**Kick-off: driverless omnidirectional reach truck**

Integrators who automate pallet warehouses keep asking us for a bare truck to which they can add their own navigation. We will build one: a driverless reach truck without a cab that travels in any direction and turns on the spot, so that it can work in narrow aisles.

**Work**
- 2,000 kg at a 500 mm load centre.
- Pallets 800 to 1,200 mm wide and 1,000 mm deep, from the floor to rack beams at 2.7 m.
- Reach of at least 900 mm.
- At least 1.3 m/s travel on the level and 55 mm/s lift, both laden.
- Laden travel on ramps of 4%.
- Indoors on concrete that may be 30 mm out of level across the truck. Both driven sides must keep their grip.

**Limits**
- With the forks drawn in and lowered: 2,100 mm wide, 2,550 mm long, 2,350 mm high (our customers' doors).
- 3,200 kg with battery.
- 24 V, to suit the chargers on site. The charging plan allows motors rated at 9.6 kW in all.
- Two shifts a day, charging in the breaks, with three hours' work per charge.

**Fits**
- Customers own forks and attachments for ISO 2328 class 3 carriages, 508 mm high.
- Integrators need a place for a navigation scanner, and room and cable ways for their electronics.
- A technician must be able to drive and stop the truck by hand.
- The truck has to pass assessment to ISO 3691-4.

**Business**
- 100 trucks a year.
- Works cost of about €45,000, and no more than €30,000 for tooling over the whole truck.

Processes and suppliers are open.

# The design

### Where the load rides

The length and mass limits decide the layout. On a counterbalanced truck the load centre lies about 0.88 m ahead of the front axle: 500 to the heel, 50 of fork, 200 of mast and 127 of wheel. That is 2,000 × 0.88 = 1,760 kg·m. Forks and mast leave some 1.1 m behind that axle, so the centre of gravity sits perhaps 0.6 m back, and 3,200 kg gives 1,920 kg·m. A margin under a tenth is too thin.

So the load travels between two legs, and the whole mast slides. The wheelbase is 1,750 mm. Drawn in, the load centre lies 328 mm behind the front axle. Right out it lies 692 mm ahead and takes 2,000 × 692 / 1,750 = 790 kg off the rear axle. I estimate that about 630 kg stays there, which has to be weighed.

A scissor reach on a fixed mast would also fit. But 900 mm out it bends the raised mast with 19.6 kN × 1.6 m = 31 kN·m, against 14 kN·m with a sliding mast.

The rails stand 922 mm apart, so an 800 mm pallet goes down between them. A 1,200 mm pallet is picked up right out, then lifted over the legs, which are 340 mm high. Nothing tall may therefore stand on the legs, and the traction motors go to the rear.

### Four steered corners on three points

Mecanum wheels would put each corner's load on narrow rollers and need four drives within 9.6 kW. Free castors at the front would swing round under load at every reversal. I steer all four corners by ±95°, and drive the rear two.

Right out, each front corner carries about 21 kN. One 102 mm wheel would need 0.6 × 21 kN × 102/4 mm = 320 N·m to turn on the spot. Two 65 mm wheels that turn independently need about 205 N·m. Each steering drive gives 300 N·m: a 400 W motor, a 60:1 gearbox and a 20:100 gear pair. At 60°/s that takes 314 W. At the front the motor lies inside the leg and reaches its ring gear through an idler, clear of the wheels.

A rigid frame on four corners could unload a drive wheel on a poor floor. The rear axle therefore swings ±2° on a 70 mm pin, which allows 1,360 × tan 2° = 47 mm across the track. Even with 30 kN on it, its two 35 mm bronze bushes see only 6 MPa.

### Pulling 4.9 tonnes up the ramp

Laden, the ramp asks for 4,900 × 9.81 × (0.04 + 0.015) = 2.6 kN. Two 2.5 kW motors through 16.96:1 give 200 N·m at each wheel, or 3.15 kN at 1.5 m/s. With four steering motors and a 3 kW pump motor, the total is 9.6 kW.

### A mast that passes the door

A single-stage mast would have to be taller than the top beam, so it fails the 2,350 mm limit. Two stages, with chains that double the travel, give 3,000 mm of lift and stand 2,093 mm high when lowered.

Two 45 mm cylinders push the inner mast. They have to lift twice the load and carriage plus the inner mast, about 46 kN, or 14.5 MPa on 3,180 mm². At 32 mm/s that is 1.5 kW of oil power. Two leaf chains of 97 kN carry about 11 kN each.

Cost decides the sections. The outer uprights and reach rails are stock S355 channel. The inner uprights have rollers on both sides of the web, so they are bought S450 mast section. The rated load bends each outer upright by 9.8 kN × 700 mm / 89,000 mm³ = 77 MPa.

### Moving the mast

A trolley on four combined rollers, 685 mm apart, runs in the rails. A 4% slope and rolling drag need roughly 2.5 kN. A 50/32 cylinder beside the left leg pulls with 9.4 kN at 8.1 MPa.

Pushing is limited by buckling. At 2,180 mm between pins, the 32 mm rod alone buckles at about 22 kN. The cap side is therefore relieved at 5.5 MPa, which is 10.8 kN.

### Plate, not tools

At 100 a year, €30,000 rules out press tools, casting dies and large injection moulds. The frame, legs, axle and masts are cut plate, folded plate and sawn section, welded. This asks for straight bends, and for fits that are machined after welding:
- Each front steering carrier is machined from below in one set-up, then screwed under the leg.
- The axle plates are faced and bored before they join the web.
- The cross plates are bored in line while they are still a small weldment.

Guide rollers come graded in diameter, so each is picked to suit its track as welded. Pins, stubs and hubs are turned, and gears are hobbed. Cabinet, tower and boxes are laser-cut sheet. The two hoods are vacuum-formed ABS, which needs only simple moulds.

Bought: motors, gearboxes, slewing rings, cylinders, power pack, tyres, chains, forks, battery and electronics.

### Power, signals and stopping

Charging in breaks points to lithium. A 24 V, 202 Ah battery holds 4.8 kWh, or 1.6 kW on average over three hours.

A wired pendant drives the truck by hand. Each channel of its stop button drops one of two main contactors, and also cuts the only supply to brakes and valve coils. A height switch limits travel with raised forks to 0.25 m/s, and the safety controller stops the truck at 0.3 m/s. A mast switch on the trolley sees the frame's floor tie only while the mast is drawn in; otherwise the truck may lift and reach with raised forks, but not travel.

Two hoses and a cable hang in a loop between cabinet and mast, slack enough for the full reach. Front steering cables run inside the legs. A control box on the tower holds the computer, the safety controller and a plate for the integrator's electronics. The tower's head takes a scanner, and the cable way up into it is plugged until needed.

### Building and servicing it

The frame takes the steering carriers and front wheel units first, then the rear axle with its drives. The reach cylinder goes in, the trolley rolls in from the front, and bolted plates close the rails. The nested masts drop onto the trolley. Cabinet, power pack, battery, tower and box follow, and forks, door and hoods come last.

Battery and oil tank slide out to the rear over flush screws. The axle pin is greased from its front end, and the front ring gears through slots in the legs' noses.

### Check against the brief

- Payload: not yet shown as a whole. The outer uprights' 77 MPa is far below the 355 MPa at which S355 yields, but fatigue at their welds and the truck's stability have to be worked out; then stability and strength are to be tested.
- Pallets 800 mm wide: met, with (922 - 800) / 2 = 61 mm a side between the rails. Up to 1,200 mm wide: met. The trolley's noses end 7 mm behind the fork heels, so on the floor a wide pallet stands against the heels. Noses 35 mm longer would hold it about 30 mm off, and put its load centre at 530 mm.
- Beams at 2.7 m: met, fork tops reach 3,068 mm.
- Reach: met, 1,020 mm.
- Any direction, turning on the spot: met; they take 90° and 52° of steering, against ±95°.
- Speeds: met by calculation, 1.5 m/s and 64 mm/s laden.
- Ramp: met by calculation, 3.15 kN against 2.6 kN.
- Floor: met, 47 mm.
- Width, length, height: met, 1,900, 2,282 and 2,093 mm.
- Mass: about 2,900 kg against 3,200 kg by calculation, to be weighed with the safety scanners on.
- 24 V and 9.6 kW: met.
- Two shifts, charging in the breaks, with three hours' work per charge: not shown. The average draw has to be worked out against 1.6 kW, and the breaks against the chargers' current, then tested.
- ISO 2328 class 3: met. The carriage is 508 mm high. The notch in its lower bar is 174 mm wide, since forks of this class are commonly up to 150 mm wide, and one of 124 mm would keep their hooks out. The end plates are flush with the bars' faces, where they still stop the forks' hooks; if they stood ahead of the bars, attachments would have to fit into the 640 mm between them. The bolted backrest stands ahead of the bars and has to come off for wider attachments.
- Room for the integrator's electronics: met. Some 70 mm of depth is free behind the units in the control box, but they leave nothing to mount on. A second plate, 400 x 180 mm, therefore stands there on four posts, with 60 mm free behind it.
- Scanner place, cable ways, hand control: met. No scanner is supplied, so nothing yet stops the truck for people in its way. The truck must carry safety scanners that see all round it and stop it through the safety controller; their places and fields have to be worked out, and they add cost.
- ISO 3691-4: missed as drawn, since it asks that the truck detect people, warn them, and have emergency stops within reach; so far there is only the pendant's button. To be tested once all of these are fitted.
- Volume: the processes suit 100 a year.
- Cost and tooling: not costed; parts and moulds have to be priced against €45,000 and €30,000. Stock channel, cut plate, bought units and vacuum-formed hoods serve them.

Weak spots still open: a stop from 0.3 m/s at full lift may bend an outer upright with about 220 MPa and sway the load with 0.13 g, where 0.19 g would lift a wheel. Both are estimates still to be tested; if either proves too high, the 0.3 m/s must come down before release. They are why the truck creeps with raised forks. Right out, with the load's centre 3.5 m up and some 450 kg of carriage and inner mast about 3.1 m up, 630 × 1,750 / (2,000 × 3,500 + 450 × 3,100) = 0.13 g is enough, which leaves no margin. The mast switch therefore lets the truck travel with raised forks only while the mast is drawn in.

Not yet in the model that follows, and needed before release: the safety scanners, warning devices and further stop buttons.

design.py (build123d, millimetres) builds the pieces and their assembly, and ends with product, the parts list, where each made piece names the folder of its shop programs. Its other words: bodies: what moves as one, the first standing still; joins: how the copies of a body hold; joints: a tree, each at 0 in the pose drawn; stops: copies that meet at the end of a range; couples: gears, screws, belts and cables; rolls: how it runs on the floor; cables: drawn only; order: each copy with the way it comes from, and how far; show: about six seconds of the product at work; along: threaded on before the wire is fixed; carries: the load of its use; yearly: how many are made in a year; spec: the ratings, loads, sizes and flows of such a product; drives: what moves each axis; tools: tool points with their payload. Part 1 of 5:

FILE: design.py
"""Omnidirectional reach truck for automation, 2,000 kg at 500 mm.

x to the truck's left, y to the rear, z up; the forks point to -y. Of a pair, copy 1 is the left one.
Plates are drawn in the truck's two other coordinates and start at 0 in their thickness; round pieces stand on z.
"""

import functools
import math

from build123d import *


# Stock sheet and plate
T2, T3, T5, T6, T10, T13, T16, T19, T25, T32, T38, T51 = 1.9, 3.04, 4.76, 6.35, 9.53, 12.7, 15.88, 19.05, 25.4, 31.75, 38.1, 50.8
CLEAR = {3: 3.4, 4: 4.5, 5: 5.5, 6: 6.6, 8: 9, 10: 11, 12: 13.5, 16: 17.5, 20: 22}  # clearance hole for each screw
EDGE_BREAK = 0.4  # ground at 45 degrees on the cut edges that a hand meets, before painting; small pieces are tumbled instead. The models leave it out

# Chassis
HALF_WIDTH, HALF_TRACK, HALF_GAP, GROUND = 950, 680, 461, 50
FRONT_AXLE_Y = -1620
REAR_AXLE_Y = 130  # behind the pivot's cross plate
NOSE_Y, WALL_Y, CORNER_Y, REAR_Y = -1785, -225, 195, 370
CORNER_X = HALF_WIDTH - (REAR_Y - CORNER_Y)  # the rear corners are cut at 45 degrees
HOUSING_Z, HOUSING_PEAK_Z, DECK_Z = 505, 587, 453
BAY_X = 412  # half the room between the cabinet's wings
BUMPER_Z, BUMPER_TIP_Y = 60, 270
BUMPER_Y = 440
GUSSET_Y, GUSSET_WAY = -40, (560, -120)

# Legs
LEG_IN, LEG_OUT, LEG_TOP, LEG_BEND = 479, 830, 340, 12
LEG_FRONT = NOSE_Y + T10
NOSE_CUT, NOSE_LOW, NOSE_FOOT_Z = 114, 250, GROUND + T19
ARCH = ((-1528, NOSE_LOW), (-1486, 75), (-1462, GROUND))
RETURN_X = 775
RAIL_H, RAIL_W, RAIL_WALL, RAIL_Z = 146.05, 57.15, 19.05, 208
RAIL_BACK, RAIL_TOP = HALF_GAP + RAIL_W, RAIL_Z + RAIL_H / 2
FLOOR_Z, ARCH_WALL_Y, BULKHEADS_Y = GROUND + T10, -1438, (-1040, -640)
LEG_CABLE = (HALF_TRACK, 215)
SHELF_Z, SHELF_T, SHELF_HALF, SHELF_RIB_X = 258, 12, 70, 55.5
CARRIER_REAR, CARRIER_WAY = -1325, SHELF_HALF + 4  # the steering carrier's end, and half the way by which it is lifted into the leg
CARRIER_HOLES = [(HALF_TRACK + s * a, FRONT_AXLE_Y + b) for s in (1, -1) for a, b in ((30, -128), (100, 105), (45, 150))]  # flush screws, painted with the leg
POST_W, POST_LAP = LEG_OUT - T10 - HALF_TRACK - CARRIER_WAY, 10  # the arch wall is screwed to two posts, that far from their edges
ARCH_HOLES = [(x, z) for x in (HALF_TRACK + CARRIER_WAY + POST_LAP, RAIL_BACK + POST_W - POST_LAP) for z in (105, 225)]
BELLY_HOLES = [(HALF_TRACK + s * (CARRIER_WAY + 10), y) for s in (-1, 1) for y in (-1405, -1105)]
HATCH_Y, HATCH_Z, HATCH_HOLES = -1313, 112, [(a, b) for a in (-44, 44) for b in (-26, 26)]
END_PLATE_HOLES = [(496, 298), (533, 248), (533, 158), (494, 112)]

# Pendulum axle
PIVOT_Z, PIVOT_D, SWING = 287, 70, 2
CROSS_Y = 50
CROSS_BACK_Y = 2 * REAR_AXLE_Y - CROSS_Y - T32
CROSS_LOW, LUG_LOW = 262, 170
CAP_D, CAP_INNER_R, CAP_OUTER_R = 128, 21, 47
EYE_X, EYE_Z = 310, 360  # tapped for lifting eyes
GREASE_TAP, GREASE_BORE, GREASE_WAY = 10, 9, 5
HUB_D, HUB_L, BUSH_D, BUSH_L, BUSH_FLANGE = 114, 82, 80, 35, 5
PIVOT_SHIM = 2  # picked from 1 to 3 to leave 0.5 of end play between the cross plates as welded
AXLE_STEP_X, AXLE_LOW, AXLE_TOP, AXLE_PLATE_T = 460, 180, 400, 31
AXLE_STOP_Z = PIVOT_Z + (AXLE_TOP - PIVOT_Z) / math.cos(math.radians(SWING)) + (BAY_X + T25) * math.tan(math.radians(SWING))

# Steering, alike at all four stations; the rear ones stand REAR_RISE higher
STEER_POSE, STEER_RANGE = (90, 54, 90, 90), 95
MODULE, RING_TEETH, IDLER_TEETH, PINION_TEETH, BACKLASH, ROOT_R = 2.5, 100, 36, 20, 0.2, 1
GEAR_Z, GEAR_FACE, GEAR_H, REAR_RISE = 274, 23, 26, 20
SLEW_BORE, SLEW_RACE, SLEW_D, SLEW_H, SLEW_INNER_PCD, SLEW_OUTER_PCD = 90, 148, 210, 25, 112, 187  # crossed roller ring, with the sizes and bolt circles of size 148
SLEW_Z = GEAR_Z + GEAR_H
SEAT_Z, SEAT_BORE, TRACTION_PILOT = SLEW_Z + SLEW_H, 45, 150
NOSE_SEAT_D, NOSE_SEAT_T = 222, LEG_TOP - SEAT_Z
SEAT_RECESS, SEAT_RELIEF, SEAT_RIM = SLEW_D + 0.15, SLEW_RACE + 8, 3
DOWEL_D, DOWEL_L, DOWEL_SUNK, DOWEL_AT = 10, 24, 10, (0, -SLEW_INNER_PCD / 2)  # the pilot centres the ring gear on fork or gearbox, and one dowel clocks it
DOWEL_SLOT_W, DOWEL_SLOT_L, DOWEL_SLOT_DEPTH = DOWEL_D + 0.1, DOWEL_D + 2, 15  # radial, so that the dowel's distance from the pilot may stray
SENSOR_D, SENSOR_L, FLAG_R, FLAG_H = 12, 110, 140, 24  # the home sensors see a fork's flag or a gearbox pass
FRONT_SENSOR, FRONT_SENSOR_TIP = (HALF_TRACK + 52, 232), FRONT_AXLE_Y + 134.5  # 4 from the flag
REAR_SENSOR, REAR_SENSOR_TIP = (0, 137), 284
GEAR_PILOT, MOTOR_PILOT, SHAFT_D, KEY_W, PINION_FACE = 60, 60, 20, 6, 25
IDLER_Y = FRONT_AXLE_Y + MODULE * (RING_TEETH + IDLER_TEETH) / 2
PINION_Y = IDLER_Y + MODULE * (IDLER_TEETH + PINION_TEETH) / 2
REAR_PINION = MODULE * (RING_TEETH + PINION_TEETH) / 2
FRONT_MOTOR_HOLES = [(a, b) for a in (-50, 50) for b in (-30, 30)]
REAR_MOTOR_HOLES = [(a, b) for a in (-36, 36) for b in (-45, 45)]
IDLER_PIN_D, IDLER_BORE, IDLER_SPIGOT, IDLER_BUSH_L = 25, 30, 20, 20
AXLE_PLATE_Z = SEAT_Z + REAR_RISE - SEAT_RIM
MOTOR_Z = AXLE_PLATE_Z + AXLE_PLATE_T
SPLINE, SPLINE_L = (6, 21, 25, 5), 22  # ISO 14: teeth, root, tip and width; on the traction motor's shaft and the gearbox's input
COUPLING_D, COUPLING_L, COUPLING_Z, COUPLING_FLOAT = 36, 60, 301, 0.5

# Wheels
WHEEL_R, BAND_D, RIM_D, LOAD_WHEEL_W, DRIVE_WHEEL_W = 127, 206, 194, 65, 102
TYRE_FIT = 0.2  # interference of a press-on tyre's steel band
BEARING_BORE, BEARING_D, BEARING_W = 40, 80, 18  # 6208
SPACER_L, SHIM_T = LOAD_WHEEL_W - 2 * BEARING_W, 2.5
WHEEL_X = (LOAD_WHEEL_W + SPACER_L) / 2
CHEEK_X, CHEEK_HALF, CHEEK_R = WHEEL_X + LOAD_WHEEL_W / 2 + SHIM_T, 75, 50
CROWN_T, CHEEK_BORE, HUB_BORE = 15, 47, 72
CROWN_CORNER_R = 15  # the crown's corners turn inside the idler's teeth
RIM_WEB, RIM_PCD, RIM_PILOT, TRACTION_PCD, TRACTION_RATIO, SPUR_RATIO = 20, 110, 70, 224, 16.96, 3

# Guide rollers: combined bearings, sold in steps of 0.5 in diameter, and picked to pass the tightest place of their track as welded.
# Each stands ROLLER_SET off its track's middle, against the flange that bears the load, so that the mast is plumb when laden
REACH_ROLLER_D, MAST_ROLLER_D, ROLLER_SET = 106, 87, 0.85
REACH_CORE, MAST_CORE = (60, 78, 31), (45, 62, 30)  # bore, race, width
ROLLER_H, SIDE_PLAY = 32.8, 0.5  # over the side roller, and from there to the web; the two sides' play takes up the masts' width as welded
REACH_STUB, CARRIAGE_STUB, MAST_STUB = (60, 18, 72), (50, 18, 57), (30, 10, 55)  # pilot, its length, collar
REACH_COLLAR, CARRIAGE_COLLAR, STUB_PLAY = 14, 6, 0.5

# Reach
REACH_OUT, REACH_IN = 340, 680
TROLLEY_X, TROLLEY_TOP, TROLLEY_NOSE, TROLLEY_FRONT = 452, 262, -1465, -1440  # the noses end 7 behind the fork heels, clear of a wide pallet
TROLLEY_IN, TROLLEY_LOW, TROLLEY_NOSE_TOP = TROLLEY_X - T25, 74, 160
TROLLEY_TAIL, TROLLEY_WEBS_Y, TROLLEY_RIB_X = -645, (-1190, -905), 205
REACH_ROLLERS = [(-1385, RAIL_Z - ROLLER_SET), (-700, RAIL_Z + ROLLER_SET)]
JACK, JACK_L = (262, 104), 70  # bolts that prop the mast's feet against the load's moment
RAM_X, RAM_Z, RAM_D, RAM_BORE, RAM_ROD = 382, 130, 60, 50, 32
RAM_FRONT_Y, RAM_REAR_Y = -1430, 410  # the pins; all of the drive stays behind the forks' faces
RAM_PIN, RAM_EYE_D, RAM_EYE_W, RAM_FORK = 20, 50, 19, 21  # spherical eyes ISO 12240 GE20, and the gap between their lugs
VALVE_COVER_X, VALVE_COVER_Y, VALVE_COVER_Z = 245, -965, 335
VALVE_COVER_HOLES = [(s * (VALVE_COVER_X + 38), VALVE_COVER_Y + b) for s in (1, -1) for b in (-45, 45)]

# Mast
LIFT_DOWN, LIFT_UP = 70, 1430
MAST_DEPTH, MAST_W, MAST_WALL = 120.65, 47.625, 15.875
INNER_W, INNER_ROOT = 73.025, 3  # the inner uprights are rolled mast I section, 4 3/4 x 2 7/8 inch, with no weld along them
SPLICE_Z = 350  # each stands on a short foot of channel, in place of a notch in its rear flange for the foot roller
INNER_X, INNER_Y, INNER_Z = 210.5, -1297, (110, 2144)  # outer face of the web, middle of the section, ends
OUTER_X, OUTER_Y, OUTER_Z, OUTER_W, HORN_TOP = 280, -1272, (70, 1848), 50.8, 2085
INNER_BACK, OUTER_BACK, OUTER_FRONT, OUTER_IN = INNER_Y + MAST_DEPTH / 2, OUTER_Y + MAST_DEPTH / 2, OUTER_Y - MAST_DEPTH / 2, OUTER_X - OUTER_W
TOP_ROLLER = (INNER_Y + ROLLER_SET, 2020)  # on the outer mast
FOOT_ROLLER = (OUTER_Y + ROLLER_SET, 170)  # on the inner mast
MAST_COLLAR = OUTER_X - MAST_WALL - SIDE_PLAY - ROLLER_H - INNER_X
INNER_TIES_Z, INNER_TIE_H = (115, 1415), 100
VANE_W, VANE_T, VANE_TOP, VANE_GAP = 50.8, 9.525, 410, 8  # the height switch sees the lower tie or the vane on it while the forks are under 560
TIE_X, TIE_Y, TIES_Z, TIE_H, ANCHOR_TIE_Z = 272, -1140, (1359, 1925), 90, 1745
TIE_WINDOW = 137
HEAD_Z, HEAD_X, HEAD_REAR_Y, HEAD_GAP = 2112, 338, -1095, 4  # the head passes round the outer uprights with that gap
HEAD_T = T51
CHEEK_ENDS_Y, YOKE_Z, YOKE_H = (-1289, -1128), 1895, 90
SOLE_Z, SOLE_FRONT, SOLE_REAR = TROLLEY_TOP + T32, -1340, -1040
SOLE_HOLES = [(s * x, y) for s in (1, -1) for x, y in ((374, -1316), (374, -1190), (374, -1068), (190, -1095))]
LIFT_Y, BARREL_D, BARREL_TOP, LIFT_BORE, LIFT_ROD = -1280, 52, 2040, 45, 32
LIFT_X = OUTER_X + T5 + BARREL_D / 2
SADDLE_Z, SADDLE_SPAN, SADDLE_W = 1775, 40, 36
CHAIN_X, CHAIN_D, SHEAVE_Y, SHEAVE_Z, SHEAVE_W, SHEAVE_BORE, SHEAVE_SEAT = 92, 11.5, -1212, 2040, 38, 68, 40
SHEAVE_TREAD, SHEAVE_FLANGE, SHEAVE_GROOVE, CHAIN_H = 80, 96, 24, 15  # ISO 4347 for leaf chain LH1044: five pitches of 15.875, and a link's height more
SHEAVE_R = (SHEAVE_TREAD + CHAIN_H) / 2
KEEPER, KEEPER_D, KEEPER_L = (-1240, 2096), 10, 50  # 2.5 clear of the chain, which can't climb the flanges under it
SLACK_AT = (168, 1905)  # the slack-chain switches
SHEAVE_STUB, SHEAVE_COLLAR, SHEAVE_ROOT = (44, 17, 52), 9, 1  # pilot, its length and collar; the collar's length; the radius at its shoulder
HANGER_X = CHAIN_X + SHEAVE_W / 2 + SHEAVE_COLLAR
COVER_X, COVER_Z, COVER_EAVE, COVER_RIDGE, COVER_REAR = 402, 520, 1615, 1669, -1223
COVER_PITCH = math.degrees(math.atan2(COVER_RIDGE - COVER_EAVE, COVER_REAR - OUTER_FRONT))
CLIPS_Z, CLIP_X, CLIP_SPAN = (1561, 1323, 600), 255, 42
BLOCK_Y, BLOCK_Z = -1237, 1505

# Carriage: ISO 2328 class 3, 508 high with lips of 21.5 x 16 and flanks of 20 degrees
BAR_Y, BAR_HALF, BAR_H, BAR_LOW, CARRIAGE_H, NOTCH_PITCH = -1422, 320, 101.6, 234, 508, 120
LIP, LIP_H, LIP_FLANK = 21.5, 16, 20
BAR_TOP, BAR_BACK = BAR_LOW + CARRIAGE_H, BAR_Y + T38
CARRIAGE_X = INNER_X - MAST_WALL - SIDE_PLAY - ROLLER_H - CARRIAGE_COLLAR
CARRIAGE_IN, CARRIAGE_Z, CARRIAGE_PLATE_Y = CARRIAGE_X - T25, (155, 1025), -1310
CARRIAGE_ROLLERS = [(INNER_Y + ROLLER_SET, 220), (INNER_Y - ROLLER_SET, 640), (INNER_Y - ROLLER_SET, 985)]  # the top pair leaves the channels at full lift
CHAIN_LUG_Z = 430
CARRIAGE_STOP_Z = CHAIN_LUG_Z + T32 + LIFT_UP + 20  # 20 clear of the chain lug at full lift
GROMMET_Z, CARRIAGE_HOLES = 512, [(24, 414), (-24, 414)]
FORK_X, FORK_W, FORK_T, FORK_L, FORK_Z, FORK_TOP = 2 * NOTCH_PITCH, 100, 50, 1050, BAR_LOW - 76, 803  # the drop of type A
UPPER_NOTCHES = ([k * NOTCH_PITCH for k in range(-2, 3)], 19, 11)  # places, width, depth
LOWER_NOTCHES = ([0], 150 + 24, 26)  # the lower hooks of forks up to 150 wide pass through it
REST_X, REST_Y, REST_Z, REST_RAIL_Z, REST_LOW, REST_R, REST_PITCH = 412, -1431, 1172, 888, 652, 45, 146
REST_HOLES = [(-1405, 770), (-1405, 590)]
REST_LEG_X = BAR_HALF + T16

# Cabinet and hoods
CABINET_TOP, CABINET_REAR, WING_TOP, WING_KNEE = 1133, 366, 1144, 849
CABINET_FLOOR, WING_OUT = DECK_Z + T10, BAY_X + T10
CABINET_BOLTS = [(s * 200, y) for y in (72, 350) for s in (1, -1)]
ELBOWS_X, ELBOW_Z, GLAND_X = (305, 345), 1092, 385
DOOR_LOW, DOOR_HOLES = 462, [(s * 399, z) for s in (1, -1) for z in (490, 780, 1060)]
DOOR_STUDS, DOOR_LIFT = [(s * 398, 920) for s in (1, -1)], 12  # the door hangs on them by keyholes
HANDLES, HANDLE_HOLES = [(s * 320, 790) for s in (1, -1)], [(0, -60), (0, 60)]
FAN, FAN_HOLES = (-140, 990), [(a, b) for a in (-52.5, 52.5) for b in (-52.5, 52.5)]  # 120 mm fan
WING_WINDOW, WING_WINDOW_SIZE = (250, 1030), (160, 110, 20)
CHARGE_Z, CHARGE_SIZE = 790, (150, 70)  # the battery's charging socket and main switch
HOOD_X, HOOD_FRONT, HOOD_T, HOOD_EDGE, HOOD_DRAFT = 422, -211.5, 2.8, 14, 1.5  # front and back have draft
HOOD_SECTION = [(946, 560), (765, 865), (595, 879), (503, 1133)]
HOOD_KNEE, HOOD_SLOPE = 845, 42
LUG_L, LUG_W = 44, 26

# Inside the cabinet and the housings, all. A unit: width, height, depth, screw, screw holes
INVERTER = (150, 180, 60, 6, [(a, b) for a in (-66, 66) for b in (-81, 81)])
STEER_DRIVE = (80, 130, 38, 5, [(0, -57), (0, 57)])
CONTACTOR = (60, 110, 70, 5, [(0, -47), (0, 47)])
FUSE = (36, 130, 70, 5, [(0, -57), (0, 57)])
BRANCH_FUSES = (84, 130, 70, 5, [(0, -57), (0, 57)])
STEER_FUSES = (60, 110, 34, 5, [(0, -47), (0, 47)])
PRECHARGE = (44, 120, 50, 5, [(0, -52), (0, 52)])
SLACK_SWITCH = (30, 80, 32, 5, [(0, -33), (0, 33)])
HEIGHT_SWITCH = (40, 74, 44, 5, [(0, -30), (0, 30)])
CONVERTER = (44, 140, 90, 5, [(0, -62), (0, 62)])
COMPUTER = (170, 190, 62, 5, [(a, b) for a in (-65, 65) for b in (-87, 87)])
SAFETY = (110, 150, 70, 5, [(0, -67), (0, 67)])
VALVE_BLOCK = (64, 130, 80, 6, [(0, -56), (0, 56)])
LOWERING_VALVE = (100, 90, 52, 6, [(0, -36), (0, 36)])
HOSE_BLOCK = (30, 90, 106, 6, [(0, -36), (0, 36)])
WIRE_ENCODER = (60, 110, 70, 6, [(0, -46), (0, 46)])
INVERTER_AT, STEER_DRIVES_AT, STEER_FUSES_AT = (260, 790), ((110, 800), (110, 640)), (260, 620)
PANEL_X, PANEL_Z, PANEL_Y = (-384, 90), (892, 1112), CROSS_Y + T6 + T13
PANEL_HOLES = [(x, z) for x in (-375, 76) for z in (910, 1070)]
PUMP_CONTROL_AT, BRANCH_AT, CONTACTORS_AT, FUSE_AT = (-25, 1000), (-150, 1000), ((-295, 1000), (-230, 1000)), (-347, 1000)
CONVERTER_AT, PRECHARGE_AT = (-266, 1088), (-262, 918)  # these two lie across
BATTERY_X, BATTERY_Y, BATTERY_SIZE = -140, 192, (480, 195, 420)
BATTERY_HOLES = [(BATTERY_X + a, 307) for a in (-200, 200)]
TANK_X, TANK_Y, TANK_SIZE = 247, 200, (264, 210, 345)
TANK_HOLES = [(TANK_X + a, 323) for a in (-108, 108)]
TANK_BOSS_X, DRAIN_Z, LEVEL_Z, BOSS_D, BOSS_THREAD, BOSS_L = 80, 20, 290, 28, 20, 14
TANK_LID_Z = CABINET_FLOOR + T6 + TANK_SIZE[2]
TANK_TOP = TANK_LID_Z + T10
PUMP_AT, PUMP_PCD, VALVES_AT, FILTER_AT, FILLER_AT = (-45, -15), 190, (92, -30), (88, 68), (-45, 80)
LIFT_ENCODER_AT, REACH_ENCODER_AT = (-190, -1168), (-300, RAM_Z)
HEIGHT_AT = (0, INNER_BACK + T19 + VANE_GAP + HEIGHT_SWITCH[0] / 2)
MAST_SWITCH_AT = (0, GROUND + T19 + VANE_GAP + HEIGHT_SWITCH[0] / 2)  # on the trolley's rear web; it looks down on the front floor tie while the mast is drawn in
PUMP_PORT_Y, PUMP_PORT_Z = -84, 22
HOSE_WAY_Y, HOSE_WAY_SIZE = 321, (150, 30, 10)

# Tower, control box and pendant
TOWER_Z, TOWER_TOP, TOWER_BACK, TOWER_FRONT, TOWER_CREASE = CABINET_TOP + T6, 1826, 200, 95, 1226
TOWER_HALF, TOWER_TAPER, TOWER_LEAN = 111, 2.9, 2.7
TOWER_SCREWS_Z, TOWER_WAY, TOWER_WAY_D = (1160, 1530, 1805), (0, 150), 70
TOWER_BOLTS = [(s * 133, y) for s in (1, -1) for y in (148, 195)]
DOME_AT, DOME_D, DOME_H = (139, 108), 46, 28  # an antenna on the tower's foot
ANTENNA_AT, ANTENNA_H, ANTENNA_STUD = (-120, 80), 120, 12  # a second one on the box, behind the tower
TOWER_GLAND = (140, 1226)
HEAD_HALF, HEAD_PIVOT, HEAD_ROOF = 188, (190, 1892), 1934
HEAD_WAY, HEAD_WAY_D = (0, 160), 50  # shut until a scanner is fitted
BOX_W, BOX_H, BOX_Z, BOX_SEAM, BOX_REAR, WINDOW_T = 676, 348, 1508, 331, 375, 3
BOX_Y = TOWER_BACK + T3 + WINDOW_T
BOX_DEPTH, LID_OVER, GASKET_W, GASKET_T = 155, 3, 12, 16  # the box's rim reaches into the lid and squeezes its gasket by a quarter
POSTS = [(a, b) for a in (-312, 312) for b in (-138, 138)]
POST_L = BOX_REAR - BOX_Y - 2 * T2
WINDOW_X, WINDOW_SIZE, BOX_PORT = 212, (156, 238), (57, -100)
BOX_BOLTS = [(a, b) for a in (-55, 55) for b in (-125, 125)]
SPACER_HOLE, BOX_WAY_D = 18, 56
BOX_WAY, BOX_STANDOFFS, BOX_STANDOFF_L = (0, -110), [(a, b) for a in (-105, 105) for b in (-80, 90)], 20
INTEGRATOR_POSTS, INTEGRATOR_POST_L = [(a, b) for a in (-275, 95) for b in (-60, 60)], 75  # they carry a plate behind the units, for electronics that the buyer adds
COMPUTER_AT, SAFETY_AT, BOARD_AT = (200, 10), (-200, 10), (0, 20)
BOARD_SIZE, BOARD_T, BOARD_HOLES, BOARD_STANDOFF_L = (150, 90), 1.6, [(a, b) for a in (-70, 70) for b in (-40, 40)], 14
BOARD_TERMINALS = (50, 8, -42, -40, 25)  # supply, contactors and coils along its lower edge, computer and safety controller along the upper
PENDANT_X, PENDANT_Y, PENDANT_Z, PENDANT_W, PENDANT_H, PENDANT_TILT = -313, 118, 1458, 104, 160, 13
PENDANT_GRIP, PENDANT_GRIP_Y, PENDANT_LEAD = 106, 22, 9.5
HOLDER_HOLES, HOLDER_H = [(PENDANT_X, 1402), (PENDANT_X, 1440)], 76
HOLDER_REST_Z, HOLDER_REST_Y = 140, PENDANT_Y + 41  # backs the pendant in line with its stop button

TOP, FRONT, SIDE = Plane.XY, Plane.XZ, Plane.YZ
UP = (Align.CENTER, Align.CENTER, Align.MIN)
CUT = Mode.SUBTRACT


def tan(degrees):
    return math.tan(math.radians(degrees))


def circle_of(count, diameter, start=0):
    """Points on a bolt circle."""
    return [(diameter / 2 * math.cos(a), diameter / 2 * math.sin(a)) for a in (math.radians(start + 360 * k / count) for k in range(count))]


def about(centre, points):
    return [(centre[0] + a, centre[1] + b) for a, b in points]


def symmetric(half):
    """An outline from its right half."""
    return [*half, *((-p[0], *p[1:]) for p in reversed(half))]


def outline(plane, corners):
    """A sketch through corners (u, v) or (u, v, radius)."""
    with BuildSketch(plane) as sketch:
        Polygon(*(c[:2] for c in corners), align=None)
        for u, v, radius in (c for c in corners if len(c) > 2):
            fillet(sketch.vertices().sort_by_distance((u, v, 0))[0], radius)
    return sketch.sketch


def panel(plane, u0, u1, v0, v1, radius=0):
    """A rectangular sketch between two pairs of limits."""
    with BuildSketch(plane) as sketch:
        with Locations(((u0 + u1) / 2, (v0 + v1) / 2)):
            RectangleRounded(u1 - u0, v1 - v0, radius) if radius else Rectangle(u1 - u0, v1 - v0)
    return sketch.sketch


def window(plane, centre, width, height, radius=0, depth=60):
    """Cuts an opening that reaches depth to both sides of the plane."""
    u, v = centre
    extrude(panel(plane, u - width / 2, u + width / 2, v - height / 2, v + height / 2, radius), depth, both=True, mode=CUT)


def holes(plane, points, d, depth=60):
    """Cuts round holes that reach depth to both sides of the plane."""
    with Locations(*(plane.location * Pos(*p) for p in points)):
        Cylinder(d / 2, 2 * depth, mode=CUT)


def blind(plane, points, d, depth):
    """Drills against the plane's normal: the full diameter to depth, then the drill's point."""
    with Locations(*(plane.location * Pos(*p, -depth) for p in points)):
        Cylinder(d / 2, depth, align=UP, mode=CUT)
        Cone(0, d / 2, d / 2 / tan(59), align=(Align.CENTER, Align.CENTER, Align.MAX), mode=CUT)


def countersunk(plane, points, size, depth):
    """Holes for ISO 10642 screws, whose heads lie flush with the plane."""
    with Locations(*(plane.location * Pos(*p) for p in points)):
        CounterSinkHole(CLEAR[size] / 2, 1.12 * size, depth, 90)


def pins(plane, points, d, start, end, mode=Mode.ADD):
    """Cylinders along the plane's normal."""
    with Locations(*(plane.location * Pos(*p, start) for p in points)):
        Cylinder(d / 2, end - start, align=UP, mode=mode)


def block(x0, x1, y0, y1, z0, z1, mode=Mode.ADD):
    with Locations((x0, y0, z0)):
        Box(x1 - x0, y1 - y0, z1 - z0, align=Align.MIN, mode=mode)


def lathe(corners, mode=Mode.ADD):
    """Revolves a half section about z; its corners are (diameter, z) or (diameter, z, chamfer)."""
    points, spots = [], [Vector(c[0] / 2, c[1]) for c in corners]
    for k, (corner, spot) in enumerate(zip(corners, spots)):
        neighbours = (spots[k - 1], spots[(k + 1) % len(spots)])
        points += [spot + (n - spot).normalized() * corner[2] for n in neighbours] if len(corner) > 2 else [spot]
    revolve(outline(FRONT, [(p.X, p.Y) for p in points]), Axis.Z, mode=mode)


def ring(bore, d, start, end, edge=0.5):
    lathe([(bore, start, edge), (d, start, edge), (d, end, edge), (bore, end, edge)])


def fold(plane, path, t, radius):
    """Sheet folded along parallel lines. path runs along one face of its section in the plane, with the metal on its left;
    each point (u, v, near, far) also gives where the sheet's two edges lie along the plane's normal. radius is the inside one."""
    spots = [plane.from_local_coords(p[:2]) for p in path]
    runs, first = [], 0
    for k in range(1, len(path) - 1):
        before, after = spots[k] - spots[first], spots[k + 1] - spots[k]
        if min(before.length, after.length) > 1e-6 and before.get_angle(after) > 0.5:
            runs.append((first, k))
            first = k
    runs.append((first, len(path) - 1))
    ways = [(spots[b] - spots[a]).normalized() for a, b in runs]
    turns = [math.copysign(a.get_angle(b), a.cross(b).dot(plane.z_dir)) for a, b in zip(ways, ways[1:])]
    reach = [radius + t if turn > 0 else radius for turn in turns]
    setback = [0, *(r * tan(abs(turn) / 2) for r, turn in zip(reach, turns)), 0]
    for n, ((a, b), way) in enumerate(zip(runs, ways)):
        left, end = plane.z_dir.cross(way), (spots[b] - spots[a]).length - setback[n + 1]
        along = [min(max((spots[k] - spots[a]).dot(way), setback[n]), end) for k in range(a, b + 1)]
        rim = [*((s, p[2]) for s, p in zip(along, path[a:b + 1])), *reversed([(s, p[3]) for s, p in zip(along, path[a:b + 1])])]
        rim = [p for p, q in zip(rim, rim[1:] + rim[:1]) if math.dist(p, q) > 1e-6]
        extrude(outline(Plane(spots[a], x_dir=way, z_dir=-left), rim), t, dir=left)
        if n < len(turns):
            root, side = spots[a] + way * end, math.copysign(1, turns[n])
            edge = panel(Plane(root, x_dir=left, z_dir=way), 0, t, *path[b][2:])
            revolve(edge, Axis(root + left * side * reach[n], plane.z_dir * side), abs(turns[n]))


def teeth(count):
    """Involute teeth of 20 degrees, one of them on +x."""
    pitch = MODULE * count / 2
    base, root, tip = pitch * math.cos(math.radians(20)), pitch - 1.25 * MODULE, pitch + MODULE
    involute = lambda r: math.tan(a := math.acos(min(base / r, 1))) - a
    half = lambda r: (math.pi * MODULE / 2 - BACKLASH) / (2 * pitch) + involute(pitch) - involute(r)
    low = max(base, root + 1.2 * ROOT_R) if base > root else root
    at = lambda r, side, k: Vector(r, 0).rotate(Axis.Z, 360 * k / count + math.degrees(side * half(r)))
    edges = []
    for k in range(count):
        edges += [Edge.make_three_point_arc(*(at(r, side, k) for r in (low, (low + tip) / 2, tip))) for side in (-1, 1)]
        edges += [Edge.make_line(at(root, side, k), at(low, side, k)) for side in (-1, 1) if low > root]
        edges += [Edge.make_line(at(tip, -1, k), at(tip, 1, k)), Edge.make_line(at(root, 1, k), at(root, -1, k + 1))]
    with BuildSketch() as sketch:
        add(Face(Wire(edges)))
        fillet(sketch.vertices().filter_by(lambda v: math.hypot(v.X, v.Y) < root + 0.01), ROOT_R)
    return sketch.sketch


def mirrored(part):
    with BuildPart() as p:
        add(mirror(part, SIDE, mode=Mode.PRIVATE))
    return p.part


# ---------------------------------------------------------------- legs

@functools.cache
def make_left_leg_skin():
    """Lip, top, outer wall and bottom return in one folded plate."""
    corner_x, chamfer_y = LEG_OUT - NOSE_CUT, lambda x: NOSE_Y + T10 * math.sqrt(2) + x - (LEG_OUT - NOSE_CUT)
    bend_x, wall_y = LEG_OUT - LEG_BEND - T10, NOSE_Y + NOSE_CUT + T10 / math.sqrt(2)
    (high_y, high_z), (low_y, low_z), (foot_y, foot_z) = ARCH
    section = [(RETURN_X, foot_z, foot_y), (LEG_OUT, foot_z, foot_y), (LEG_OUT, low_z, foot_y), (LEG_OUT, low_z, low_y), (LEG_OUT, high_z, high_y),
               (LEG_OUT, high_z, wall_y), (LEG_OUT, LEG_TOP, wall_y), (bend_x, LEG_TOP, wall_y), (bend_x, LEG_TOP, chamfer_y(bend_x)),
               (corner_x, LEG_TOP, chamfer_y(corner_x)), (corner_x - 9, LEG_TOP, LEG_FRONT), (LEG_IN, LEG_TOP, LEG_FRONT), (LEG_IN, RAIL_TOP, LEG_FRONT)]
    with BuildPart() as p:
        fold(FRONT, [(x, z, -WALL_Y, -y) for x, z, y in section], T10, LEG_BEND)
        top, station = TOP.offset(LEG_TOP), (HALF_TRACK, FRONT_AXLE_Y)
        holes(top, [station], NOSE_SEAT_D + 1, 12)
        countersunk(top, CARRIER_HOLES, 10, T10)
        holes(top, [(533, -1436)], 8, 12)
        wall = SIDE.offset(LEG_OUT)
        holes(wall, [(HATCH_Y, HATCH_Z + 12)], 30, 12)
        holes(wall, about((HATCH_Y, HATCH_Z), HATCH_HOLES), 6, 12)
        holes(wall, [(-1429, 112)], 20, 12)
    return p.part


def make_right_leg_skin():
    return mirrored(make_left_leg_skin())


@functools.cache
def make_left_nose():
    """Closes the leg; the slot in its slanted face is for greasing the ring gear."""
    corner_x = LEG_OUT - NOSE_CUT
    with BuildPart() as p:
        fold(TOP, [(LEG_IN, NOSE_Y, NOSE_FOOT_Z + 10, LEG_TOP - 14), (LEG_IN + 12, NOSE_Y, NOSE_FOOT_Z, LEG_TOP), (572, NOSE_Y, NOSE_FOOT_Z, LEG_TOP), (612, NOSE_Y, NOSE_LOW, LEG_TOP),
                   (corner_x, NOSE_Y, NOSE_LOW, LEG_TOP), (LEG_OUT, NOSE_Y + NOSE_CUT, NOSE_LOW, LEG_TOP)], T10, LEG_BEND)
        face = FRONT.offset(-NOSE_Y)
        window(face, (LEG_IN, RAIL_Z), 2 * (RAIL_BACK - RAIL_WALL + 1 - LEG_IN), RAIL_H - 2 * RAIL_WALL + 2, 3, 12)  # lets the trolley's rollers in
        holes(face, END_PLATE_HOLES, 10, 12)
        window(Plane((corner_x, NOSE_Y, 0), x_dir=(1, 1, 0), z_dir=(1, -1, 0)), (90, 291), 112, 28, 8, 12)
    return p.part


def make_right_nose():
    return mirrored(make_left_nose())


def channel(depth, width, wall, length):
    """A rolled channel along z, the back of its web on x = 0, open toward -x."""
    with BuildPart() as p:
        block(-width, 0, -depth / 2, depth / 2, 0, length)
        block(-width, -wall, wall - depth / 2, depth / 2 - wall, 0, length, CUT)
    return p.part


def make_reach_rail():
    return channel(RAIL_H, RAIL_W, RAIL_WALL, CROSS_Y - LEG_FRONT)


def make_leg_keel():
    with BuildPart() as p:
        extrude(panel(SIDE, LEG_FRONT, CROSS_Y, NOSE_FOOT_Z, RAIL_Z - RAIL_H / 2), T10)
    return p.part


def make_leg_floor():
    front, outer, near, far = ARCH_WALL_Y + T10, LEG_OUT - LEG_BEND - T10, HALF_TRACK - CARRIER_WAY, HALF_TRACK + CARRIER_WAY
    with BuildPart() as p:
        extrude(outline(TOP, [(RAIL_BACK, front), (near, front), (near, -1085, 15), (far, -1085, 15), (far, front),
                              (outer, front), (outer, WALL_Y), (RAIL_BACK, WALL_Y)]), T25)
        holes(TOP, BELLY_HOLES, 6)
    return p.part


def make_arch_post():
    """Ties the leg's top to its floor beside the steering carrier; x = 0 lies on the outer wall or on the rail."""
    foot, roof = FLOOR_Z + T25, LEG_TOP - T10
    with BuildPart() as p:
        extrude(outline(FRONT, [(-POST_W, foot), (0, foot), (0, roof - 15), (-15, roof), (-POST_W, roof)]), -T10)
        holes(FRONT, [(POST_LAP - POST_W, z) for _, z in ARCH_HOLES[:2]], 6)
    return p.part


def make_arch_wall():
    """Closes the wheel arch once the steering carrier is in."""
    (outer, _), (inner, _) = ARCH_HOLES[::2]
    with BuildPart() as p:
        extrude(panel(FRONT, inner - POST_LAP, outer + POST_LAP, FLOOR_Z, SHELF_Z - 1, 4), -T10)
        holes(FRONT, ARCH_HOLES, CLEAR[6])
        holes(FRONT, [FRONT_SENSOR], SENSOR_D)
    return p.part


def make_leg_bulkhead():
    inner, roof = LEG_OUT - T10, LEG_TOP - T10
    with BuildPart() as p:
        extrude(outline(FRONT, [(RAIL_BACK, FLOOR_Z + T25), (inner, FLOOR_Z + T25), (inner, roof - 15), (inner - 15, roof), (RAIL_BACK, roof)]), -T10)
        holes(FRONT, [LEG_CABLE], 60)
    return p.part


# Nose seat, doubler, two ribs and the shelf are welded into the steering carrier, 445 x 286 x 82. It is machined from below in one set-up, and screwed under the leg's top.
IDLER_AT, PINION_AT = (0, IDLER_Y - FRONT_AXLE_Y), (0, PINION_Y - FRONT_AXLE_Y)
DOUBLER_Z = LEG_TOP - T10 - T19


def make_steering_shelf():
    """Its origin is the steering axis."""
    with BuildPart() as p:
        extrude(panel(TOP, -SHELF_HALF, SHELF_HALF, IDLER_AT[1] - 25, CARRIER_REAR - FRONT_AXLE_Y, 4), SHELF_T)
        holes(TOP, [IDLER_AT], IDLER_SPIGOT)
        holes(TOP, [PINION_AT], MOTOR_PILOT + 0.1)
        holes(TOP, about(PINION_AT, FRONT_MOTOR_HOLES), 8)
    return p.part


def make_shelf_rib():
    with BuildPart() as p:
        extrude(panel(SIDE, IDLER_Y - 18, CARRIER_REAR - 7, SHELF_Z + SHELF_T, DOUBLER_Z), T10)
    return p.part


def make_nose_doubler():
    """Bears under the leg's top, round the nose seat, and leads the wheels' load out to the rail and the outer wall. It passes up between these, clear of the nose's weld."""
    inner, outer, front, rear = RAIL_BACK + 4, LEG_OUT - LEG_BEND - T10, LEG_FRONT + 6, ARCH[-1][0] - 4
    corner_x, near, far = LEG_OUT - NOSE_CUT - (T10 + 6) * tan(22.5), HALF_TRACK - SHELF_HALF, HALF_TRACK + SHELF_HALF
    with BuildPart() as p:
        extrude(outline(TOP, [(inner, front, 8), (corner_x, front, 16), (outer, front + outer - corner_x, 16), (outer, rear, 8), (far, rear, 8), (far, CARRIER_REAR, 4),
                              (near, CARRIER_REAR, 4), (near, rear, 8), (inner, rear, 8)]), T19)
        holes(TOP, [(HALF_TRACK, FRONT_AXLE_Y)], NOSE_SEAT_D + 0.3)
        holes(TOP, CARRIER_HOLES, 10)
    return p.part


def nose_seat_blank(stock):
    """stock: what is left on the slewing ring's face and in its recess until the carrier is welded."""
    recess = SEAT_RECESS - 2 * stock
    with BuildPart() as p:
        lathe([(SEAT_BORE, 2, 0.5), (SEAT_RELIEF, 2), (SEAT_RELIEF, -stock), (recess, -stock), (recess, -SEAT_RIM, 0.5 + stock), (NOSE_SEAT_D, -SEAT_RIM, 0.5),
               (NOSE_SEAT_D, NOSE_SEAT_T, 2), (SEAT_BORE, NOSE_SEAT_T, 0.5)])
    return p.part


def make_nose_seat():
    """Welded into the doubler, and flush with the leg's top; it carries the front slewing ring."""
    with BuildPart() as p:
        add(nose_seat_blank(0))
        countersunk(TOP.offset(NOSE_SEAT_T), circle_of(8, SLEW_OUTER_PCD, 22.5), 8, NOSE_SEAT_T)
    return p.part


def make_belly_cover():
    with BuildPart() as p:
        extrude(panel(TOP, HALF_TRACK - CARRIER_WAY - 20, HALF_TRACK + CARRIER_WAY + 20, ARCH_WALL_Y + 12, -1075, 8), T3)
        holes(TOP, BELLY_HOLES, CLEAR[6])
    return p.part


def make_leg_hatch():
    """Covers a cable way that is prepared for a safety scanner."""
    with BuildPart() as p:
        extrude(panel(SIDE, -72, 62, -42, 44, 14), T6)
        holes(SIDE, HATCH_HOLES, CLEAR[6])
    return p.part


def make_rail_end_plate():
    with BuildPart() as p:
        extrude(panel(FRONT, 462, 554, 94, 316, 6), -T10)
        holes(FRONT, END_PLATE_HOLES, CLEAR[10])
    return p.part


# ---------------------------------------------------------------- rear frame

def make_housing_front():
    with BuildPart() as p:
        extrude(outline(FRONT, [(RAIL_BACK, GROUND), (HALF_WIDTH, GROUND), (HALF_WIDTH, HOUSING_Z), (WING_OUT + 1, HOUSING_PEAK_Z), (WING_OUT + 1, DECK_Z), (BAY_X, DECK_Z),
                                (BAY_X, RAIL_TOP), (RAIL_BACK, RAIL_TOP)]), -T13)
        holes(FRONT, [LEG_CABLE], 60)
        holes(FRONT, [(894, 81)], 20)
        window(FRONT, (455, 335), 30, 54, 3)
    return p.part


@functools.cache
def make_left_housing_wall():
    with BuildPart() as p:
        fold(TOP, [(x, y, GROUND, HOUSING_Z) for x, y in ((HALF_WIDTH, WALL_Y + T13), (HALF_WIDTH, CORNER_Y), (CORNER_X, REAR_Y), (WING_OUT, REAR_Y))], T16, 26)
    return p.part


def make_right_housing_wall():
    return mirrored(make_left_housing_wall())


def make_housing_gusset():
    with BuildPart() as p:
        extrude(panel(TOP, BAY_X + T25, HALF_WIDTH - T16, WALL_Y + T13, GUSSET_Y), T19)
        holes(TOP, [GUSSET_WAY], 60)
    return p.part


def make_bay_side():
    with BuildPart() as p:
        extrude(panel(SIDE, WALL_Y + T13, REAR_Y - T38, RAIL_TOP, DECK_Z), T25)
        window(SIDE, (REAR_AXLE_Y, RAIL_TOP), 72, 2 * (AXLE_STOP_Z - RAIL_TOP), 8)  # the axle swings in it and stops at its upper edge
    return p.part


def make_cross_plate():
    with BuildPart() as p:
        extrude(outline(FRONT, symmetric([(110, LUG_LOW, 60), (260, CROSS_LOW, 30), (BAY_X, CROSS_LOW), (BAY_X, DECK_Z - T13)])), -T32)
        holes(FRONT, [(0, PIVOT_Z)], PIVOT_D)
        holes(FRONT, about((0, PIVOT_Z), circle_of(4, 2 * CAP_OUTER_R)), 8)
        holes(FRONT, [(EYE_X, EYE_Z), (-EYE_X, EYE_Z)], 20)
    return p.part


def make_deck():
    with BuildPart() as p:
        extrude(panel(TOP, -BAY_X, BAY_X, CROSS_Y, REAR_Y - T38), T13)
        holes(TOP, CABINET_BOLTS[:2], 10)
        holes(TOP, [*BATTERY_HOLES, *TANK_HOLES], 8)
        window(TOP, (TANK_X, REAR_Y - T38), 150, 54, 10)  # hoses and cable to the reach drive
    return p.part


def make_rear_wall():
    with BuildPart() as p:
        extrude(panel(FRONT, -WING_OUT, WING_OUT, GROUND, DECK_Z), -T38)
        window(FRONT, (WING_OUT, RAM_Z), 2 * (WING_OUT - RAM_X + RAM_D / 2 + 25), RAM_D + 6, 25)  # the reach cylinder and its pipe pass freely; the housing's wall closes the notch
        holes(FRONT, about(REACH_ENCODER_AT, [(b, a) for a, b in WIRE_ENCODER[4]]), 6)
        blind(TOP.offset(DECK_Z), [(x, y - REAR_Y + T38) for x, y in CABINET_BOLTS[2:]], 10, 22)
    return p.part


def make_ram_bracket():
    """Two of them stand on the bumper and lean on the rear wall, astride the reach cylinder's eye."""
    foot, clear, over, rear = BUMPER_Z + T38, REAR_Y + 14, RAM_Z + 38, RAM_REAR_Y + 24
    with BuildPart() as p:
        extrude(outline(SIDE, [(clear, foot), (rear, foot), (rear, over, 20), (clear + 6, over + 55), (REAR_Y, over + 55), (REAR_Y, over), (clear, over, 6)]), T16)
        holes(SIDE, [(RAM_REAR_Y, RAM_Z)], RAM_PIN)
    return p.part


def make_front_floor_tie():
    """Holds the legs together at the floor, in front of the axle. The mast switch sees its front edge."""
    with BuildPart() as p:
        extrude(outline(TOP, symmetric([(380, -210, 80), (RAIL_BACK - T10, -450), (RAIL_BACK, -450), (RAIL_BACK, CROSS_Y), (HALF_GAP - 10, CROSS_Y), (HALF_GAP - 40, REAR_AXLE_Y - 52)])), T19)
    return p.part


def make_rear_floor_tie():
    with BuildPart() as p:
        extrude(panel(TOP, 10 - HALF_GAP, HALF_GAP - 10, REAR_AXLE_Y + 52, REAR_Y - T38), T19)
    return p.part


def make_bumper():
    tip_x = HALF_WIDTH - (BUMPER_Y - BUMPER_TIP_Y)
    outer = symmetric([(HALF_WIDTH, CORNER_Y), (HALF_WIDTH, BUMPER_TIP_Y + 12, 40), (tip_x + 12, BUMPER_Y, 60)])
    with BuildPart() as p:
        extrude(outline(TOP, [*outer, (-CORNER_X, REAR_Y), (CORNER_X, REAR_Y)]), T38)
    return p.part


# ---------------------------------------------------------------- pendulum axle

def make_axle_web():
    """Its ends pass over the reach cylinder."""
    with BuildPart() as p:
        extrude(outline(FRONT, symmetric([(280, 86), (280, AXLE_LOW, 30), (AXLE_STEP_X, AXLE_LOW), (AXLE_STEP_X, AXLE_TOP)])), -T51)
        holes(FRONT, [(0, PIVOT_Z)], HUB_D + 2)
    return p.part


def axle_hub_blank(stock):
    """stock: what is left a side in the bore until it is welded in."""
    bore, edge = BUSH_D - 2 * stock, 1 + stock
    with BuildPart() as p:
        lathe([(bore, -HUB_L / 2, edge), (HUB_D, -HUB_L / 2, 1), (HUB_D, T51 / 2), (HUB_D + 10, T51 / 2), (HUB_D + 10, HUB_L / 2, 1), (bore, HUB_L / 2, edge)])
    return p.part


def make_axle_hub():
    return axle_hub_blank(0)


def make_axle_knee():
    """Welded under an axle plate before that is machined. The two are then welded to the web's end, 115 from the slewing ring's seat."""
    end = HALF_TRACK - 136
    with BuildPart() as p:
        extrude(outline(FRONT, [(AXLE_STEP_X, AXLE_LOW + 20), (AXLE_STEP_X + 15, AXLE_LOW + 20), (end, AXLE_PLATE_Z - 20), (end, AXLE_PLATE_Z), (AXLE_STEP_X, AXLE_PLATE_Z)]), -T51)
    return p.part


def axle_plate_blank():
    root = AXLE_STEP_X - HALF_TRACK
    half = [(root, -68), (-156, -68), (-95, -154, 30), (100, -154, 30), (REAR_PINION + 56, -60, 15)]
    with BuildPart() as p:
        extrude(outline(TOP, [*half, *((c[0], -c[1], *c[2:]) for c in reversed(half))]), AXLE_PLATE_T)
        holes(TOP, [(0, 0)], TRACTION_PILOT + 0.1)
        holes(TOP, [(REAR_PINION, 0)], MOTOR_PILOT + 0.1)
    return p.part


def make_axle_plate():
    """Carries a drive unit: the motors on its faced top, the slewing ring in the recess underneath. Its origin is the steering axis, +x is outboard."""
    with BuildPart() as p:
        add(axle_plate_blank())
        holes(TOP, [(0, 0)], SEAT_RECESS, SEAT_RIM)
        countersunk(TOP.offset(AXLE_PLATE_T), circle_of(8, SLEW_OUTER_PCD, 22.5), 8, AXLE_PLATE_T)
        holes(TOP, circle_of(4, TRACTION_PCD, 45), 10)
        holes(TOP, about((REAR_PINION, 0), REAR_MOTOR_HOLES), 8)
        holes(TOP, [REAR_SENSOR], SENSOR_D)
    return p.part

def make_pivot_bush():
    bore, seat = PIVOT_D + 0.12, BUSH_D + 0.1  # pressing it in closes the bore to H7
    with BuildPart() as p:
        lathe([(bore, -BUSH_L, 0.5), (seat, -BUSH_L, 1), (seat, 0), (100, 0), (100, BUSH_FLANGE, 0.5), (bore, BUSH_FLANGE, 1)])
    return p.part


PIVOT_L, GREASE_THREAD = CROSS_BACK_Y + T32 - CROSS_Y, 10


def pivot_pin_blank():
    d = PIVOT_D - 0.03
    with BuildPart() as p:
        lathe([(0, -PIVOT_L), (d, -PIVOT_L, 2), (d, 0, 1), (0, 0)])
    return p.part


def make_pivot_pin():
    """Grease runs along its middle, and out between the two bushes."""
    with BuildPart() as p:
        add(pivot_pin_blank())
        blind(TOP, circle_of(4, 2 * CAP_INNER_R, 45), 8, 20)
        blind(TOP, [(0, 0)], GREASE_BORE, PIVOT_L / 2 + GREASE_WAY)
        holes(TOP, [(0, 0)], GREASE_TAP, GREASE_THREAD)
        pins(SIDE, [(0, -PIVOT_L / 2)], GREASE_WAY, 0, PIVOT_D, CUT)
    return p.part


def make_pivot_cap():
    with BuildPart() as p:
        Cylinder(CAP_D / 2, T10, align=UP)
        holes(TOP, [*circle_of(4, 2 * CAP_INNER_R, 45), *circle_of(4, 2 * CAP_OUTER_R)], CLEAR[8])
        holes(TOP, [(0, 0)], 16)  # for the grease nipple
    return p.part


# ---------------------------------------------------------------- steering and wheels

def ring_gear_blank():
    tip, pilot, spigot = MODULE * (RING_TEETH + 2), GEAR_PILOT - 0.1, SLEW_BORE - 0.1
    with BuildPart() as p:
        lathe([(40, -4, 0.5), (pilot, -4, 0.5), (pilot, 0), (tip, 0), (tip, GEAR_FACE), (135, GEAR_FACE), (135, GEAR_H), (spigot, GEAR_H), (spigot, GEAR_H + 5, 0.5), (40, GEAR_H + 5, 0.5)])
    return p.part


def make_ring_gear():
    with BuildPart() as p:
        add(ring_gear_blank())
        extrude(teeth(RING_TEETH), 2 * GEAR_H, both=True, mode=Mode.INTERSECT)
        holes(TOP, circle_of(6, SLEW_INNER_PCD), CLEAR[8])
        with BuildSketch(), Locations(DOWEL_AT):
            SlotOverall(DOWEL_SLOT_L, DOWEL_SLOT_W, rotation=90)
        extrude(amount=DOWEL_SLOT_DEPTH, mode=CUT)
    return p.part


def gear_blank(count, bore, face):
    tip = MODULE * (count + 2)
    with BuildPart() as p:
        lathe([(bore, 0, 0.5), (tip, 0), (tip, face), (bore, face, 0.5)])
    return p.part


def make_idler():
    with BuildPart() as p:
        add(gear_blank(IDLER_TEETH, IDLER_BORE, GEAR_FACE))
        extrude(teeth(IDLER_TEETH), GEAR_FACE, mode=Mode.INTERSECT)
    return p.part


KEYWAY_TO, KEYWAY_W = SHAFT_D / 2 + 2.8, KEY_W + 0.06  # DIN 6885, 6 x 6; the width is D10, since it is hardened as broached


def make_pinion():
    with BuildPart() as p:
        add(gear_blank(PINION_TEETH, SHAFT_D, PINION_FACE))
        extrude(teeth(PINION_TEETH), PINION_FACE, mode=Mode.INTERSECT)
        block(0, KEYWAY_TO, -KEYWAY_W / 2, KEYWAY_W / 2, 0, PINION_FACE, CUT)
    return p.part


IDLER_COLLAR = GEAR_Z - SHELF_Z - SHELF_T
IDLER_CLIP_Z = IDLER_COLLAR + GEAR_FACE + 0.3


def make_idler_pin():
    d, spigot, foot, top = IDLER_PIN_D - 0.04, IDLER_SPIGOT - 0.03, 2 - SHELF_T, IDLER_CLIP_Z + 3.5
    with BuildPart() as p:
        lathe([(0, foot), (spigot, foot, 0.5), (spigot, 0), (38, 0), (38, IDLER_COLLAR - 0.1), (d, IDLER_COLLAR - 0.1), (d, IDLER_CLIP_Z), (23.9, IDLER_CLIP_Z),
               (23.9, IDLER_CLIP_Z + 1.5), (d, IDLER_CLIP_Z + 1.5), (d, top, 0.5), (0, top)])  # groove for DIN 471
        blind(Plane.YX.offset(-foot), [(0, 0)], 10, 24)
    return p.part


def make_fork_crown():
    with BuildPart() as p:
        extrude(panel(TOP, -CHEEK_X - T19, CHEEK_X + T19, -CHEEK_HALF, CHEEK_HALF, CROWN_CORNER_R), CROWN_T)
        holes(TOP, [(0, 0)], GEAR_PILOT)
        holes(TOP, circle_of(6, SLEW_INNER_PCD), 8)
        holes(TOP, [DOWEL_AT], DOWEL_D - 0.02)
    return p.part


def make_home_flag():
    """Welded on the crown's edge, between the tyres. Its end is the only steel that comes within the home sensor's range."""
    low, high, top, foot = GEAR_Z - CROWN_T, GEAR_Z - 2, FRONT_SENSOR[1] + FLAG_H / 2, FRONT_SENSOR[1] - FLAG_H / 2
    with BuildPart() as p:
        extrude(outline(SIDE, [(CHEEK_HALF, low), (100, low), (FLAG_R - 12, foot), (FLAG_R, foot), (FLAG_R, top), (105, high), (CHEEK_HALF, high)]), T25 / 2, both=True)
    return p.part


def make_fork_cheek():
    """Its origin is the wheels' axle."""
    with BuildPart() as p:
        extrude(outline(SIDE, symmetric([(CHEEK_R - 7, -CHEEK_R - 5, 42), (CHEEK_HALF, GEAR_Z - CROWN_T - WHEEL_R)])), T19)
        holes(SIDE, [(0, 0)], CHEEK_BORE)
    return p.part


AXLE_HALF = CHEEK_X + T19
SLEEVE_FROM, SLEEVE_TO = CHEEK_X - SHIM_T, AXLE_HALF + 2
AXLE_THREAD = (SLEEVE_TO - 3, SLEEVE_TO + 13)  # M40 x 1.5


def make_wheel_axle():
    """The nut clamps sleeve, bearings and spacers against the cheek at its head; the sleeve slides in the other cheek, so that the fork may weld 2 narrow or wide."""
    d, journal, (start, end), head = BEARING_BORE - 0.02, CHEEK_BORE - 0.04, AXLE_THREAD, -AXLE_HALF - 7
    with BuildPart() as p:
        lathe([(0, head), (58, head, 1), (58, -AXLE_HALF), (journal, -AXLE_HALF), (journal, -CHEEK_X - 1, 1), (d, -CHEEK_X - 1), (d, start - 3), (37.7, start - 3), (37.7, start), (d, start), (d, end, 2.5), (0, end)])
        blind(TOP.offset(end), [(0, 0)], 8, 14)  # for a puller
        blind(Plane.YX.offset(-head), [(-18, 0), (18, 0)], 6, 7)  # for a pin spanner
    return p.part


def make_axle_sleeve():
    with BuildPart() as p:
        ring(BEARING_BORE + 0.03, CHEEK_BORE - 0.04, SLEEVE_FROM, SLEEVE_TO)
    return p.part


def make_wheel_hub():
    half, d, seat, bore = LOAD_WHEEL_W / 2, RIM_D + TYRE_FIT, SPACER_L / 2, BEARING_D - 0.03
    side = [(HUB_BORE, seat), (bore, seat), (bore, half, 0.5), (d, half, 1.5)]
    with BuildPart() as p:
        lathe([*side, *((c[0], -c[1], *c[2:]) for c in reversed(side))])
    return p.part


def make_wheel_spacer():
    """Its collar keeps it in the hub's middle until the axle is in."""
    side = [(BEARING_BORE + 0.2, SPACER_L / 2, 1), (50, SPACER_L / 2, 0.5), (50, 4), (HUB_BORE - 1, 4, 0.5)]
    with BuildPart() as p:
        lathe([*side, *((c[0], -c[1], *c[2:]) for c in reversed(side))])
    return p.part


def make_drive_rim():
    half, d = DRIVE_WHEEL_W / 2, RIM_D + TYRE_FIT
    side = [(RIM_PILOT, RIM_WEB / 2, 1), (168, RIM_WEB / 2), (168, half, 1), (d, half, 1.5)]
    with BuildPart() as p:
        lathe([*side, *((c[0], -c[1], *c[2:]) for c in reversed(side))])
        holes(TOP, circle_of(5, RIM_PCD), CLEAR[12])
    return p.part


# ---------------------------------------------------------------- reach trolley

def make_trolley_side():
    with BuildPart() as p:
        extrude(outline(SIDE, [(TROLLEY_NOSE, TROLLEY_LOW), (TROLLEY_TAIL - 90, TROLLEY_LOW), (TROLLEY_TAIL, 150), (TROLLEY_TAIL, TROLLEY_TOP, 45), (TROLLEY_FRONT, TROLLEY_TOP, 50),
                               (TROLLEY_FRONT, TROLLEY_NOSE_TOP), (TROLLEY_NOSE, TROLLEY_NOSE_TOP)]), T25)
        holes(SIDE, REACH_ROLLERS, REACH_STUB[0] + STUB_PLAY)
    return p.part


def make_trolley_deck():
    rear = TROLLEY_WEBS_Y[1] + T25
    with BuildPart() as p:
        extrude(outline(TOP, symmetric([(TROLLEY_IN, rear), (TROLLEY_IN, SOLE_FRONT), (OUTER_X + 4, SOLE_FRONT), (OUTER_X + 4, OUTER_BACK + 6)])), T25)
        holes(TOP, SOLE_HOLES, 16)
        holes(TOP, [(LIFT_X, LIFT_Y), (-LIFT_X, LIFT_Y)], 25)  # the lift cylinders' foot screws come out through these
        holes(TOP, [*VALVE_COVER_HOLES, *about((0, VALVE_COVER_Y), LOWERING_VALVE[4])], 6)
    return p.part


def make_trolley_web():
    notch_x, notch_z = RAM_X - 60, RAM_Z + 42
    with BuildPart() as p:
        extrude(outline(FRONT, symmetric([(notch_x, TROLLEY_LOW), (notch_x, notch_z, 20), (TROLLEY_IN, notch_z), (TROLLEY_IN, TROLLEY_TOP - T25)])), -T25)
        holes(FRONT, symmetric([JACK]), 20)
        holes(FRONT, about(MAST_SWITCH_AT, [(b, a) for a, b in HEIGHT_SWITCH[4]]), HEIGHT_SWITCH[3])
    return p.part


def make_trolley_rib():
    """Backs the front web beside a jack bolt."""
    front, rear, top = TROLLEY_WEBS_Y[0] + T25, TROLLEY_WEBS_Y[1], TROLLEY_TOP - T25
    with BuildPart() as p:
        extrude(outline(SIDE, [(front, TROLLEY_LOW + 10), (front + 40, TROLLEY_LOW + 10), (rear, top - 70), (rear, top), (front, top)]), T25)
    return p.part


def make_ram_lug():
    """One lies over the rod's eye and one under it."""
    half = RAM_EYE_D / 2
    with BuildPart() as p:
        extrude(outline(TOP, [(TROLLEY_IN, RAM_FRONT_Y - half), (TROLLEY_IN, RAM_FRONT_Y + half), (RAM_X - half, RAM_FRONT_Y + half, 20), (RAM_X - half, RAM_FRONT_Y - half, 20)]), T16)
        holes(TOP, [(RAM_X, RAM_FRONT_Y)], RAM_PIN)
    return p.part


def roller_stub(size, collar, core):
    """Fillet welded all round twice: at the collar, and on the pilot's end in its hole."""
    (pilot, sunk, d), seat, end = size, core[0] + 0.03, collar + 26
    with BuildPart() as p:
        lathe([(0, -sunk), (pilot, -sunk, 0.5), (pilot, 0), (d, 0), (d, collar), (seat, collar), (seat, end, 1), (0, end)])
    return p.part


def make_roller_stub():
    return roller_stub(REACH_STUB, REACH_COLLAR, REACH_CORE)


def make_short_roller_stub():
    return roller_stub(CARRIAGE_STUB, CARRIAGE_COLLAR, MAST_CORE)
